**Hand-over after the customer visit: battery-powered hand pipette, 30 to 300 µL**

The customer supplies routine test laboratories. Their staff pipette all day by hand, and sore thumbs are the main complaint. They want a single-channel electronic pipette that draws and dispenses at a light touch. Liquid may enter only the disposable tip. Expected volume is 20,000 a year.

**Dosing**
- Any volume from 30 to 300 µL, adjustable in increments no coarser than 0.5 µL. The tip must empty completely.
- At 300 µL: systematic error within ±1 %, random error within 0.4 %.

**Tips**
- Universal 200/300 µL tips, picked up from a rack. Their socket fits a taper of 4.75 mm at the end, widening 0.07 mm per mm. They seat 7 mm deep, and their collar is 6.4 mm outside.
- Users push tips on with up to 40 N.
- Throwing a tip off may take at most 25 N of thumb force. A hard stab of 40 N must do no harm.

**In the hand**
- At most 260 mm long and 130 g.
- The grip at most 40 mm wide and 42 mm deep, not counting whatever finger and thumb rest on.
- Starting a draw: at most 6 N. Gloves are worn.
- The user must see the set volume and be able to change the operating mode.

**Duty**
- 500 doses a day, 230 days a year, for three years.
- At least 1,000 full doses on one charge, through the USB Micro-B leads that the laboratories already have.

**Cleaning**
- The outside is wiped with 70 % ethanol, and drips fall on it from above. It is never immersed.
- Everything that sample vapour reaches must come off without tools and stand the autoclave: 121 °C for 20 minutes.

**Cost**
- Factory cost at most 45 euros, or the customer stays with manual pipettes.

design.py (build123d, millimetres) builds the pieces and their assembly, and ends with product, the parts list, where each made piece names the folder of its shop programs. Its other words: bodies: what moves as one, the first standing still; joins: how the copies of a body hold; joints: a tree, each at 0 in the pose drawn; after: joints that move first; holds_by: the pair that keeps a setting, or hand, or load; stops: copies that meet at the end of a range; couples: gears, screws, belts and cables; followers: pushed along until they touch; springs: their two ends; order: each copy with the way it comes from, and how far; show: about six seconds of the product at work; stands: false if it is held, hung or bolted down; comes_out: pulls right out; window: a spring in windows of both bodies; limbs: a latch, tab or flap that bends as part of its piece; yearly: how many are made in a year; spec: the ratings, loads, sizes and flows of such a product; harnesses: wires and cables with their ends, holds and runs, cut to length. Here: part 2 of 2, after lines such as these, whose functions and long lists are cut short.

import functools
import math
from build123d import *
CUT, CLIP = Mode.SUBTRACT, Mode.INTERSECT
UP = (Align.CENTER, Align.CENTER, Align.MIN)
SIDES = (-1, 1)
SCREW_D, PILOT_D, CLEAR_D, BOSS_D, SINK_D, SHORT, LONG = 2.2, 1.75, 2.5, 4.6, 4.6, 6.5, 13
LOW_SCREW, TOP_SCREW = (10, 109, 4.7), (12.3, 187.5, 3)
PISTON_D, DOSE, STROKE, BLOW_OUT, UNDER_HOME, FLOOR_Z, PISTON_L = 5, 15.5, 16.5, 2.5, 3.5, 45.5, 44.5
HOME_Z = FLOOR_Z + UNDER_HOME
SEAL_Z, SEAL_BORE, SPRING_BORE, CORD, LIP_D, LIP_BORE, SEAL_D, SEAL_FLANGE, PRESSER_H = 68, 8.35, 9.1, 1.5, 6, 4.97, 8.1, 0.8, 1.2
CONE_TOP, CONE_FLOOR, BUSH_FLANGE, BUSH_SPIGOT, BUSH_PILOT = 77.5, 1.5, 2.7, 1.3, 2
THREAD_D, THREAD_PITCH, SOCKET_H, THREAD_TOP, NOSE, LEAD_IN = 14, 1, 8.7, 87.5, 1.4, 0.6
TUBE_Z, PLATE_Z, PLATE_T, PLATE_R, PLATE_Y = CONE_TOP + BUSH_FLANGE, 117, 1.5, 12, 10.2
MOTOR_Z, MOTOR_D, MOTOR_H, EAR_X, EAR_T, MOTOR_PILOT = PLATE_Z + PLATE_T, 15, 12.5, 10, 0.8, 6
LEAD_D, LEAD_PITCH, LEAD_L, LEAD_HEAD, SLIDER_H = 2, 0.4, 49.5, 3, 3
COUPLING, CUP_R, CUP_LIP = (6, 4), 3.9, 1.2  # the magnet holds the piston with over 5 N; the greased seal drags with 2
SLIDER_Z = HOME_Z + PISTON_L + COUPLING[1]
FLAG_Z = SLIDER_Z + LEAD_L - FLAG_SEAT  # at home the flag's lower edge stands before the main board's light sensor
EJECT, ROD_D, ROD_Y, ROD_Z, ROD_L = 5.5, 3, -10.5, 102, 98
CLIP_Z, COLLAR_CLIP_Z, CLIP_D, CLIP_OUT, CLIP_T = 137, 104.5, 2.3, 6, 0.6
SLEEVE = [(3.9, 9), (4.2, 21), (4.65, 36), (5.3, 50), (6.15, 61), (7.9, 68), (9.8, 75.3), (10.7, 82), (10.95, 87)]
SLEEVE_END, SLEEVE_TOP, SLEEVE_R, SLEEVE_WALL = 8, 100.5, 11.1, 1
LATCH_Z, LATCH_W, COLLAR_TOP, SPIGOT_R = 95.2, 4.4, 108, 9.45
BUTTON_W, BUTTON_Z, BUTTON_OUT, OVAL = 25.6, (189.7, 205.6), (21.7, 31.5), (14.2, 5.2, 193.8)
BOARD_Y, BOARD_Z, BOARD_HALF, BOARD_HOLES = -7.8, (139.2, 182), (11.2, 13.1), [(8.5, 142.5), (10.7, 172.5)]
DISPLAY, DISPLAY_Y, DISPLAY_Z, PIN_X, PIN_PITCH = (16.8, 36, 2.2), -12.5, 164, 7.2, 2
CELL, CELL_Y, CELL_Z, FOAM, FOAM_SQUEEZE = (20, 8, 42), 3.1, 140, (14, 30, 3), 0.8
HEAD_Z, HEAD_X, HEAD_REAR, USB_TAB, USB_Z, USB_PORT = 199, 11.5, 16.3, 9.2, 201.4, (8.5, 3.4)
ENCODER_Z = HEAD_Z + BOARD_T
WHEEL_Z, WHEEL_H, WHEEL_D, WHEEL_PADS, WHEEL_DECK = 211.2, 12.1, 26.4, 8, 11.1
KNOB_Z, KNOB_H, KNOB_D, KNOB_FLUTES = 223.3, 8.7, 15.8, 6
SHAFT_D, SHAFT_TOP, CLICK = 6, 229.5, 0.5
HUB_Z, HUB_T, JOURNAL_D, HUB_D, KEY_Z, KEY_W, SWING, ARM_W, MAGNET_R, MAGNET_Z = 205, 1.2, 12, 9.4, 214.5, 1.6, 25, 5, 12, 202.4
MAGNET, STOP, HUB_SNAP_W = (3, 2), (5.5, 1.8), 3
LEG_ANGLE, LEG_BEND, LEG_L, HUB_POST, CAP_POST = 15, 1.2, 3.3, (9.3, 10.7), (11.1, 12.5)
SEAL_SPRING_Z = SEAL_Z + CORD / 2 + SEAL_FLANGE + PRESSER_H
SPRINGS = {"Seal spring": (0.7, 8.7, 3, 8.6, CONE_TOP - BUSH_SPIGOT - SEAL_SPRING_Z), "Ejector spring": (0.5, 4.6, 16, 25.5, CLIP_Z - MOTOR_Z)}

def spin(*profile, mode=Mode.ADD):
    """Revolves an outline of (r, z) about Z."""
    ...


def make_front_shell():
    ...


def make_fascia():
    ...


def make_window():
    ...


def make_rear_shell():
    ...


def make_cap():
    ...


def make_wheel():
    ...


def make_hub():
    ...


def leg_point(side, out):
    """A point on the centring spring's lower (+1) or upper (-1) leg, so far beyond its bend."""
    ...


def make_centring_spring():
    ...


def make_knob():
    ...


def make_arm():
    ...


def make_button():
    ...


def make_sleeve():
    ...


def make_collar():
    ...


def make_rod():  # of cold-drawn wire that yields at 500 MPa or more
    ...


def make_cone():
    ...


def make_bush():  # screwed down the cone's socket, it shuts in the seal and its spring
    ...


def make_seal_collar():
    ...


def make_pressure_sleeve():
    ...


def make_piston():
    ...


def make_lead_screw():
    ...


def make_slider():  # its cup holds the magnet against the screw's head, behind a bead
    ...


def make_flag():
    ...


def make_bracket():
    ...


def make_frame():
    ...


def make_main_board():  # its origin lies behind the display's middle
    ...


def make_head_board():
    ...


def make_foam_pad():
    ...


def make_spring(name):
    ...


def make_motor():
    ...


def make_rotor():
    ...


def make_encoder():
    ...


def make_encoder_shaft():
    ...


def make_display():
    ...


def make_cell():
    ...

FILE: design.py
def make_screw(length):
    r = SCREW_D / 2
    with BuildPart() as screw:
        spin((0, -length), (0.2, -length), (r, 1.76 - length), (r, 0), (2.1, 0), (2.1, 1.06), (1.4, 1.83), (0, 1.83))
        with Locations((0, 0, 0.9)), PolarLocations(0, 2, 0, 180):
            Box(2, 0.5, 1, align=UP, mode=CUT)
    return screw.part


def make_e_clip():
    with BuildPart() as clip:
        with BuildSketch():
            Circle(CLIP_OUT / 2)
            Circle(CLIP_D / 2, mode=CUT)
            Polygon((0.95, 0), (1.1, 3), (-1.1, 3), (-0.95, 0), align=None, mode=CUT)
        extrude(amount=CLIP_T)
    return clip.part


def make_o_ring():
    with BuildPart() as ring:
        Torus((LIP_D + CORD) / 2, CORD / 2)
    return ring.part


def make_magnet(d, height):
    with BuildPart() as magnet:
        Cylinder(d / 2, height, align=UP)
        chamfer(magnet.edges().filter_by(GeomType.CIRCLE), 0.15)
    return magnet.part


if __name__ == "__main__":
    short, long, e_clip = make_screw(SHORT), make_screw(LONG), make_e_clip()
    to_front, to_rear = Rot(90, 0, 0), Rot(90, 0, 0) * Rot(0, 180, 0)
    assembly = Compound(children=[
        make_bracket(),  # Motor bracket-1
        make_frame(),  # Frame-1
        make_front_shell(),  # Front shell-1
        make_rear_shell(),  # Rear shell-1
        make_fascia(),  # Fascia-1
        make_window(),  # Window-1
        make_cap(),  # Cap-1
        make_hub(),  # Hub-1
        Pos(0, -MAGNET_R, MAGNET_Z) * make_magnet(*MAGNET),  # Magnet-1
        make_centring_spring(),  # Centring spring-1
        Pos(0, 0, WHEEL_Z) * make_wheel(),  # Wheel-1
        Pos(0, 0, KNOB_Z) * make_knob(),  # Knob-1
        Pos(0, 0, HEAD_Z) * make_head_board(),  # Head board-1
        Pos(0, 0, ENCODER_Z) * make_encoder(),  # Encoder-1
        Pos(0, 0, ENCODER_Z) * make_encoder_shaft(),  # Encoder shaft-1
        Pos(0, BOARD_Y, DISPLAY_Z) * to_rear * make_main_board(),  # Main board-1
        Pos(0, BOARD_Y, DISPLAY_Z) * to_front * make_display(),  # Display-1
        Pos(0, CELL_Y + CELL[1] / 2, CELL_Z) * make_cell(),  # Cell-1
        Pos(0, CELL_Y + CELL[1], CELL_Z + CELL[2] / 2) * to_rear * make_foam_pad(),  # Foam pad-1
        Pos(0, 0, MOTOR_Z) * make_motor(),  # Motor-1
        Pos(0, 0, MOTOR_Z) * make_rotor(),  # Motor rotor-1
        Pos(0, 0, SLIDER_Z) * make_lead_screw(),  # Lead screw-1
        Pos(0, 0, SLIDER_Z) * make_slider(),  # Slider-1
        Pos(0, 0, HOME_Z + PISTON_L) * make_magnet(*COUPLING),  # Coupling magnet-1
        Pos(0, 0, FLAG_Z) * make_flag(),  # Home flag-1
        make_button(),  # Ejector button-1
        make_arm(),  # Ejector arm-1
        Pos(0, ROD_Y, ROD_Z) * make_rod(),  # Ejector rod-1
        *[Pos(0, ROD_Y, z) * e_clip for z in (CLIP_Z, COLLAR_CLIP_Z)],  # E-clip
        Pos(0, ROD_Y, MOTOR_Z) * make_spring("Ejector spring"),  # Ejector spring-1
        make_collar(),  # Ejector collar-1
        make_sleeve(),  # Ejector sleeve-1
        make_cone(),  # Tip cone-1
        Pos(0, 0, SEAL_Z) * make_o_ring(),  # O-ring-1
        Pos(0, 0, SEAL_Z + CORD / 2) * make_seal_collar(),  # Seal collar-1
        Pos(0, 0, SEAL_SPRING_Z - PRESSER_H) * make_pressure_sleeve(),  # Pressure sleeve-1
        Pos(0, 0, SEAL_SPRING_Z) * make_spring("Seal spring"),  # Seal spring-1
        Pos(0, 0, CONE_TOP) * make_bush(),  # Guide bush-1
        Pos(0, 0, HOME_Z) * make_piston(),  # Piston-1
        *[Pos(side * EAR_X, 0, PLATE_Z) * Rot(180, 0, 0) * long for side in SIDES],  # Long screw
        *[Pos(side * x, y, z) * to_rear * long for x, z, y in (LOW_SCREW, TOP_SCREW) for side in SIDES],  # Long screw
        *[Pos(side * x, BOARD_Y, z) * to_front * short for x, z in BOARD_HOLES for side in SIDES],  # Short screw
        *[Pos(side * HEAD_X, 0, ENCODER_Z) * short for side in SIDES],  # Short screw
    ])


def made(name, material, finish, **more):
    return {name: {"folder": name.lower().replace(" ", "_"), "material": material, "finish": finish, **more}}


def thread(male, d, pitch, low, top):
    return [{"male": male, "d": d, "pitch": pitch, "from": [0, 0, low], "to": [0, 0, top]}]


def put(copy, way, travel):
    return {"put": copy if isinstance(copy, list) else [copy], "from": way, "travel": travel}


def act(name, joint, to, grip, at, by, curve, source="worked"):
    return {"act": name, "joint": joint, "from": 0, "to": to, "grip": grip, "at": at, "hold": "Rear shell-1", "by": by, "curve": curve, "source": source}


WHITE, GREY, BLACK, STEEL = "#f4f4f2 plastic", "#dcdcda plastic", "#111112 plastic", "stainless steel"
ABOVE, BELOW, AHEAD, BEHIND = [0, 0, 1], [0, 0, -1], [0, -1, 0], [0, 1, 0]
MOTOR = "linear stepper motor 15 mm, 20 steps, 2 coils of 40 ohm, 5 V 1.25 W, holding 3.9 N mm, running 2.3 N mm, rotor tapped M2"
USUAL = "usual values for such parts"
ENCODER = "rotary encoder 11 mm with push switch for 1 million presses, 20 detents, 6 mm knurled shaft"
PER_MM, SLEEVE_OFF, LATCHES = 360 / LEAD_PITCH, 100, {"left latch": -1, "right latch": 1}
UNSCREW, PISTON_OFF = 5 * 360, 5
LOWER_UNIT = ["Tip cone-1", "O-ring-1", "Seal collar-1", "Pressure sleeve-1", "Seal spring-1", "Guide bush-1"]
MOTOR_NETS = {"MOT_A1": "red", "MOT_A2": "blue", "MOT_B2": "yellow", "MOT_B1": "black"}
CELL_NETS = {"VBAT": "red", "NTC": "white", "GND": "black"}
HEAD_NETS = {"VBUS": "red", "USB_D-": "white", "USB_D+": "green", "GND": "black", "+3V3": "orange", "ENC_A": "yellow", "ENC_B": "blue", "ENC_SW": "brown", "LEFT": "grey", "RIGHT": "violet"}

product = {
    "name": "Single-channel electronic pipette, 30-300 microlitres",
    "yearly": 20000,
    "stands": False,
    "pieces": {
        **made("Front shell", "PC-ABS", WHITE), **made("Rear shell", "PC-ABS", WHITE), **made("Fascia", "PC-ABS", BLACK), **made("Window", "PC", "#15181c smoked clear plastic"),
        **made("Cap", "PC-ABS", WHITE), **made("Wheel", "ABS", GREY), **made("Knob", "ABS", GREY), **made("Hub", "PA6", BLACK),
        **made("Frame", "PA6-GF30", BLACK), **made("Home flag", "acetal (POM)", WHITE),
        **made("Motor bracket", "PA6-GF30", BLACK, threads=thread(True, THREAD_D, THREAD_PITCH, TUBE_Z + NOSE, THREAD_TOP)),
        **made("Lead screw", "stainless steel 304", STEEL, threads=thread(True, LEAD_D, LEAD_PITCH, SLIDER_H, LEAD_L)), **made("Slider", "acetal (POM)", WHITE),
        **made("Ejector button", "PC-ABS", BLACK), **made("Ejector arm", "PA6-GF30", BLACK), **made("Ejector rod", "stainless steel 304", STEEL), **made("Ejector collar", "acetal (POM)", WHITE),
        **made("Ejector sleeve", "PP", WHITE), **made("Tip cone", "PPS-GF40", BLACK, threads=thread(False, THREAD_D, THREAD_PITCH, CONE_TOP, CONE_TOP + SOCKET_H - LEAD_IN)),
        **made("Seal collar", "PTFE", WHITE), **made("Pressure sleeve", "PVDF", WHITE),
        **made("Guide bush", "PVDF", WHITE, threads=thread(True, THREAD_D, THREAD_PITCH, 0.2, BUSH_FLANGE)),
        **made("Piston", "stainless steel 430", STEEL),  # a magnetic grade
        **{name: piece for spring in (*SPRINGS, "Centring spring") for name, piece in made(spring, "stainless spring steel 301", STEEL).items()},
        **made("Main board", "FR4", "green"), **made("Head board", "FR4", "green"), **made("Foam pad", "foam", "black foam"),
        "Motor": {"bought": MOTOR, "finish": "zinc steel", "material": "steel DC01", "grams": 10},
        "Motor rotor": {"bought": MOTOR, "finish": BLACK, "material": "acetal (POM)", "grams": 2, "threads": thread(False, LEAD_D, LEAD_PITCH, 0, MOTOR_H)},  # a magnet ring round a plastic nut
        "Encoder": {"bought": ENCODER, "finish": "zinc steel", "material": "zinc", "grams": 2.5},
        "Encoder shaft": {"bought": ENCODER, "finish": "aluminium", "material": "aluminium 6061-T6", "grams": 2},
        "Display": {"bought": "backlit segment LCD module 17 x 36, white on black, I2C, 3.3 V 0.03 W", "finish": BLACK, "grams": 3.5},
        "Cell": {"bought": "lithium-ion pouch cell 802040, 3.7 V 600 mAh, with protection circuit and thermistor", "finish": "aluminium", "grams": 12},
        "O-ring": {"bought": "ORING 6x1.5", "material": "rubber EPDM"}, "Magnet": {"bought": "MAGNET 3x2"}, "E-clip": {"bought": "DIN6799 2.3", "finish": STEEL},
        "Coupling magnet": {"bought": "MAGNET 6x4"}, "Long screw": {"bought": "TAPPING 2.2x13"}, "Short screw": {"bought": "TAPPING 2.2x6.5"},
    },
    "bodies": {
        "housing": ["Motor bracket-1"], "rotor": ["Motor rotor-1"], "screw": ["Lead screw-1", "Slider-1", "Coupling magnet-1", "Home flag-1"],
        "lower unit": LOWER_UNIT, "piston": ["Piston-1"],  # the lower unit comes off whole; the piston stays on its magnet until it is pulled off
        "ejector": ["Ejector button-1", "Ejector arm-1", "Ejector rod-1", "E-clip-1", "E-clip-2", "Ejector collar-1"], "sleeve": ["Ejector sleeve-1"],
        "wheel": ["Wheel-1", "Hub-1", "Magnet-1"], "knob": ["Knob-1", "Encoder shaft-1"],
    },
    "joins": [
        ["Window-1", "Fascia-1", "glue"], ["Cap-1", "Fascia-1", "snap"], ["Cap-1", "Rear shell-1", "snap"], ["Wheel-1", "Hub-1", "snap"], ["Magnet-1", "Hub-1", "glue"],
        ["Knob-1", "Encoder shaft-1", "press"], ["Encoder-1", "Head board-1", "solder"], ["Display-1", "Main board-1", "solder"], ["Foam pad-1", "Cell-1", "glue"],
        ["Slider-1", "Lead screw-1", "press"], ["Coupling magnet-1", "Slider-1", "press"], ["Home flag-1", "Lead screw-1", "press"],
        ["Ejector button-1", "Ejector arm-1", "snap"], ["Ejector arm-1", "Ejector rod-1", "press"],
    ],
    "joints": [
        {"name": "motor", "type": "hinge", "on": "housing", "moves": "rotor", "at": [0, 0, MOTOR_Z], "axis": BELOW, "range": [-UNDER_HOME * PER_MM, STROKE * PER_MM]},
        {"name": "feed", "type": "slide", "on": "housing", "moves": "screw", "at": [0, 0, SLIDER_Z], "axis": ABOVE, "range": [-UNDER_HOME, STROKE]},
        {"name": "eject", "type": "slide", "on": "housing", "moves": "ejector", "at": [0, ROD_Y, MOTOR_Z], "axis": BELOW, "range": [0, EJECT]},
        {"name": "sleeve", "type": "slide", "on": "ejector", "moves": "sleeve", "at": [0, 0, SLEEVE_TOP], "axis": BELOW, "range": [0, SLEEVE_OFF], "comes_out": True,
         "holds_by": ["Ejector sleeve-1", "Ejector collar-1"]},
        {"name": "cone", "type": "screw", "on": "housing", "moves": "lower unit", "at": [0, 0, TUBE_Z], "axis": BELOW, "pitch": THREAD_PITCH, "range": [0, UNSCREW], "comes_out": True,
         "after": {"sleeve": SLEEVE_OFF}},
        {"name": "piston", "type": "slide", "on": "screw", "moves": "piston", "at": [0, 0, HOME_Z + PISTON_L], "axis": BELOW, "range": [0, PISTON_OFF], "comes_out": True,
         "after": {"sleeve": SLEEVE_OFF, "cone": UNSCREW}, "holds_by": ["Piston-1", "Coupling magnet-1"]},
        {"name": "mode", "type": "hinge", "on": "housing", "moves": "wheel", "at": [0, 0, WHEEL_Z], "axis": ABOVE, "range": [-SWING, SWING]},
        {"name": "knob", "type": "turn-slide", "on": "housing", "moves": "knob", "at": [0, 0, ENCODER_Z], "axis": BELOW, "range": {"slide": [0, CLICK]}, "holds_by": ["Encoder shaft-1", "Encoder-1"]},
    ],
    "couples": [{"follows": "feed", "drive": "motor", "ratio": 1 / PER_MM, "between": ["Lead screw-1", "Motor rotor-1"]}],
    "limbs": [{"name": name, "of": "Ejector collar-1", "box": [[side * SPIGOT_R - 1.8, -LATCH_W / 2 - 0.4, LATCH_Z - 4], [side * SPIGOT_R + 1.8, LATCH_W / 2 + 0.4, SLEEVE_TOP - 0.2]],
               "at": [side * (SPIGOT_R - 0.5), 0, SLEEVE_TOP], "axis": [0, side, 0], "range": [0, 5]} for name, side in LATCHES.items()],
    "followers": [{"joint": name, "between": [name, "Ejector sleeve-1"], "toward": -1} for name in LATCHES],
    "stops": [
        {"joint": "feed", "at": STROKE, "between": ["Slider-1", "Motor bracket-1"]}, {"joint": "feed", "at": -UNDER_HOME, "between": ["Piston-1", "Tip cone-1"]},
        {"joint": "eject", "at": 0, "between": ["Ejector collar-1", "Motor bracket-1"]}, {"joint": "eject", "at": EJECT, "between": ["Ejector arm-1", "Fascia-1"]},
        *[{"joint": "mode", "at": side * SWING, "between": ["Hub-1", "Cap-1"]} for side in SIDES],
    ],
    "springs": [
        {"copy": "Seal spring-1", "from": ["lower unit", [0, 0, SEAL_SPRING_Z]], "to": ["lower unit", [0, 0, CONE_TOP - BUSH_SPIGOT]]},
        {"copy": "Ejector spring-1", "from": ["housing", [0, ROD_Y, MOTOR_Z]], "to": ["ejector", [0, ROD_Y, CLIP_Z]]},
        {"copy": "Centring spring-1", "from": ["housing", list(leg_point(1, LEG_L))], "to": ["wheel", list(leg_point(-1, LEG_L))], "window": True},
    ],
    "harnesses": [
        {"name": "Motor leads", "after": "@main board",
         "ends": {"board": {"board": "Main board-1", "ref": "J3"},
                  "motor": {"on": "Motor-1", "by": "lead", "at": [0, MOTOR_D / 2 + 1, MOTOR_Z + MOTOR_H / 2 + 2], "out": ABOVE, "row": [1, 0, 0], "pitch": 1.2}},
         "runs": [["motor", 26, [2, 7.5, 132.5], [5.3, 3, 133], [5, -3, 133], "board"]],
         "wires": [[net, f"board.{k}", f"motor.{k}", f"AWG32 {colour}", 0.125] for k, (net, colour) in enumerate(MOTOR_NETS.items(), 1)]},
        {"name": "Head cable", "after": "@head board",
         "ends": {"main": {"board": "Main board-1", "ref": "J1", "keyed": "the cable is the same either way round"}, "head": {"board": "Head board-1", "ref": "J2"}},
         "runs": [["main", 21, "head"]],
         "wires": [[net, f"main.{len(HEAD_NETS) + 1 - k}", f"head.{k}", f"AWG32 {colour}", 0.2 if net in ("VBUS", "GND") else 0.01] for k, (net, colour) in enumerate(HEAD_NETS.items(), 1)]},
        {"name": "Cell leads", "after": "Cell-1",
         "ends": {"board": {"board": "Main board-1", "ref": "J2"},
                  "cell": {"on": "Cell-1", "by": "lead", "at": [6, CELL_Y + CELL[1] / 2, CELL_Z + CELL[2]], "out": ABOVE, "row": [1, 0, 0], "pitch": 1}},
         "runs": [["cell", 18, "board"]],
         "wires": [[net, f"board.{k}", f"cell.{k}", f"AWG30 {colour}", 0.01 if net == "NTC" else 0.45] for k, (net, colour) in enumerate(CELL_NETS.items(), 1)]},
    ],
    "order": [
        put("Motor bracket-1", ABOVE, 1),
        {"group": "feed screw", "steps": [{"put": ["Lead screw-1"]}, put("Slider-1", ABOVE, 60), put("Coupling magnet-1", BELOW, 8)]}, put("@feed screw", BELOW, 70),
        put(["Motor-1", "Motor rotor-1"], ABOVE, 35),  # its rotor is run on to the screw
        put("Home flag-1", ABOVE, 8), put("Frame-1", ABOVE, 35), put(["Long screw-1", "Long screw-2"], BELOW, 15),
        {"group": "main board", "steps": [{"put": ["Main board-1"]}, put("Display-1", AHEAD, 6)]}, put("@main board", AHEAD, 15),
        put([f"Short screw-{k}" for k in (1, 2, 3, 4)], AHEAD, 12),
        {"group": "ejector rod", "steps": [{"put": ["Ejector rod-1"]}, put("Ejector arm-1", ABOVE, 11)]},
        put("Ejector spring-1", AHEAD, 10), put("@ejector rod", ABOVE, 105), put("E-clip-1", AHEAD, 8), put("Ejector collar-1", BELOW, 32), put("E-clip-2", AHEAD, 8),
        {"group": "head board", "steps": [{"put": ["Head board-1"]}, put(["Encoder-1", "Encoder shaft-1"], ABOVE, 6)]}, put("@head board", ABOVE, 10),
        put(["Short screw-5", "Short screw-6"], ABOVE, 12), put("Cell-1", BEHIND, 15), put("Foam pad-1", BEHIND, 5), put("Rear shell-1", BEHIND, 25),
        {"group": "fascia", "steps": [{"put": ["Fascia-1"]}, put("Window-1", AHEAD, 10), put("Front shell-1", BELOW, 45)]}, put("@fascia", AHEAD, 25),
        put([f"Long screw-{k}" for k in (3, 4, 5, 6)], BEHIND, 30), put("Ejector button-1", AHEAD, 12),
        {"group": "cap", "steps": [{"put": ["Cap-1"]}, put("Centring spring-1", BELOW, 15),
                                   {"group": "hub", "steps": [{"put": ["Hub-1"]}, put("Magnet-1", BELOW, 5)]}, put("@hub", BELOW, 30), put("Wheel-1", ABOVE, 15)]},
        put("@cap", ABOVE, 36), put("Knob-1", ABOVE, 12),
        {"group": "lower unit", "steps": [{"put": ["Tip cone-1"]}, *[put(copy, ABOVE, 20) for copy in LOWER_UNIT[1:]]]},
        put("Piston-1", BELOW, 20), put("@lower unit", BELOW, 45),  # over the greased piston, and screwed home by hand
        put("Ejector sleeve-1", BELOW, 100),
    ],
    "show": [
        {"light": True, "seconds": 0.3}, {"move": {"mode": SWING}, "seconds": 0.4}, {"move": {"mode": 0}, "seconds": 0.3}, {"move": {"knob.turn": 180}, "seconds": 0.8},
        {"move": {"knob.slide": CLICK}, "seconds": 0.2}, {"move": {"knob.slide": 0, "motor": DOSE * PER_MM}, "seconds": 1.3},
        {"move": {"knob.slide": CLICK}, "seconds": 0.2}, {"move": {"knob.slide": 0, "motor": -BLOW_OUT * PER_MM}, "seconds": 1.3},
        {"move": {"motor": 0}, "seconds": 0.3}, {"move": {"eject": EJECT}, "seconds": 0.5}, {"move": {"eject": 0}, "seconds": 0.4},
    ],
    "spec": {
        "size": [34.4, None, KNOB_Z + KNOB_H], "grams": 110, "range_c": [5, 40], "mates": [["Tip cone-1", "tip cone 200"]],
        "volts": 3.7, "watts": 1.5, "run_hours": 8,  # the watts flow only while the motor runs; the hours hold at one full dose in 20 s
        "wetted": ["Tip cone-1", "Piston-1", "Seal collar-1", "O-ring-1"],  # by vapour and splashes only: the sample stays in the tip
        "meets": ["water", "ethanol", "autoclave"],  # only sleeve, lower unit and piston go into the autoclave; the rest is wiped
        "work": [{"drive": "motor", "by": "motor", "out": "feed", "travel": STROKE + UNDER_HOME, "newtons": 6.2, "rated": 2.3},  # thrust: three times the seal's drag, its only load
                 {"drive": "eject", "by": "finger", "out": "eject", "travel": EJECT, "newtons": 12}],
        "loads": [{"on": "Tip cone-1", "newtons": 50, "way": ABOVE, "at": [0, 0, 0]}, {"joint": "eject", "newtons": 45}, {"joint": "mode", "newton_metres": 0.5}],
        "acts": [
            act("choose mode", "mode", SWING, "Wheel-1", [WHEEL_D / 2 - 1, 0, WHEEL_Z + 5], ["Centring spring-1"], [[0, 0], [1, 37], [SWING, 53]]),  # alike the other way
            act("volume dial", "knob.turn", 36, "Knob-1", [KNOB_D / 2 - 0.7, 0, KNOB_Z + 5], ["detent in the encoder"], [[0, 0], [4, 12], [13, -4], [18, 0], [22, 12], [31, -4], [36, 0]], USUAL),
            {"act": "tip on", "mate": "tip 200", "from": 0, "to": 7, "grip": "Rear shell-1", "at": [0, 16, 150], "hold": "tip rack", "by": ["the tip's collar wedges on the cone"],
             "curve": [[0, 0], [6.4, 0.5], [7, 15]], "source": USUAL},
            act("key press", "knob.slide", CLICK, "Knob-1", [0, 0, KNOB_Z + KNOB_H], ["snap dome in the encoder"], [[0, 0], [0.3, 4], [0.4, 2.5], [CLICK, 5]], USUAL),
            act("tip eject", "eject", EJECT, "Ejector button-1", [0, -24, BUTTON_Z[1] - 2.5], ["Ejector spring-1", "the tip's grip on the cone"],
                [[0, 3.5], [1, 4], [1.2, 16], [1.8, 4.4], [EJECT, 6.2]]),
            act("pull off sleeve", "sleeve", SLEEVE_OFF, "Ejector sleeve-1", [SLEEVE[5][0], 0, SLEEVE[5][1]], [["Ejector sleeve-1", "Ejector collar-1"]], [[0, 0], [0.6, 14], [1, 3], [2.5, 2], [3, 0.3], [SLEEVE_OFF, 0.1]]),
            act("unscrew lower unit", "cone", UNSCREW, "Tip cone-1", [8.3, 0, CONE_TOP + 3], [["Tip cone-1", "Motor bracket-1"], "the seal's drag", "the thread, tightened by hand on the guide bush"],
                [[0, 200], [20, 10], [UNSCREW, 5]], USUAL),
            act("pull off piston", "piston", PISTON_OFF, "Piston-1", [PISTON_D / 2, 0, TUBE_Z - 6], ["Coupling magnet-1"], [[0, 5.4], [0.5, 3.3], [1.5, 1.2], [PISTON_OFF, 0.1]]),
            {"act": "plug in charger", "mate": "USB Micro-B plug", "from": 0, "to": 3.5, "grip": "Rear shell-1", "at": [0, HEAD_REAR, USB_Z], "hold": "the plug",
             "by": ["contact springs in the socket"], "curve": [[0, 0], [2.5, 12], [3, 6], [3.5, 10]], "source": USUAL},
        ],
    },
}
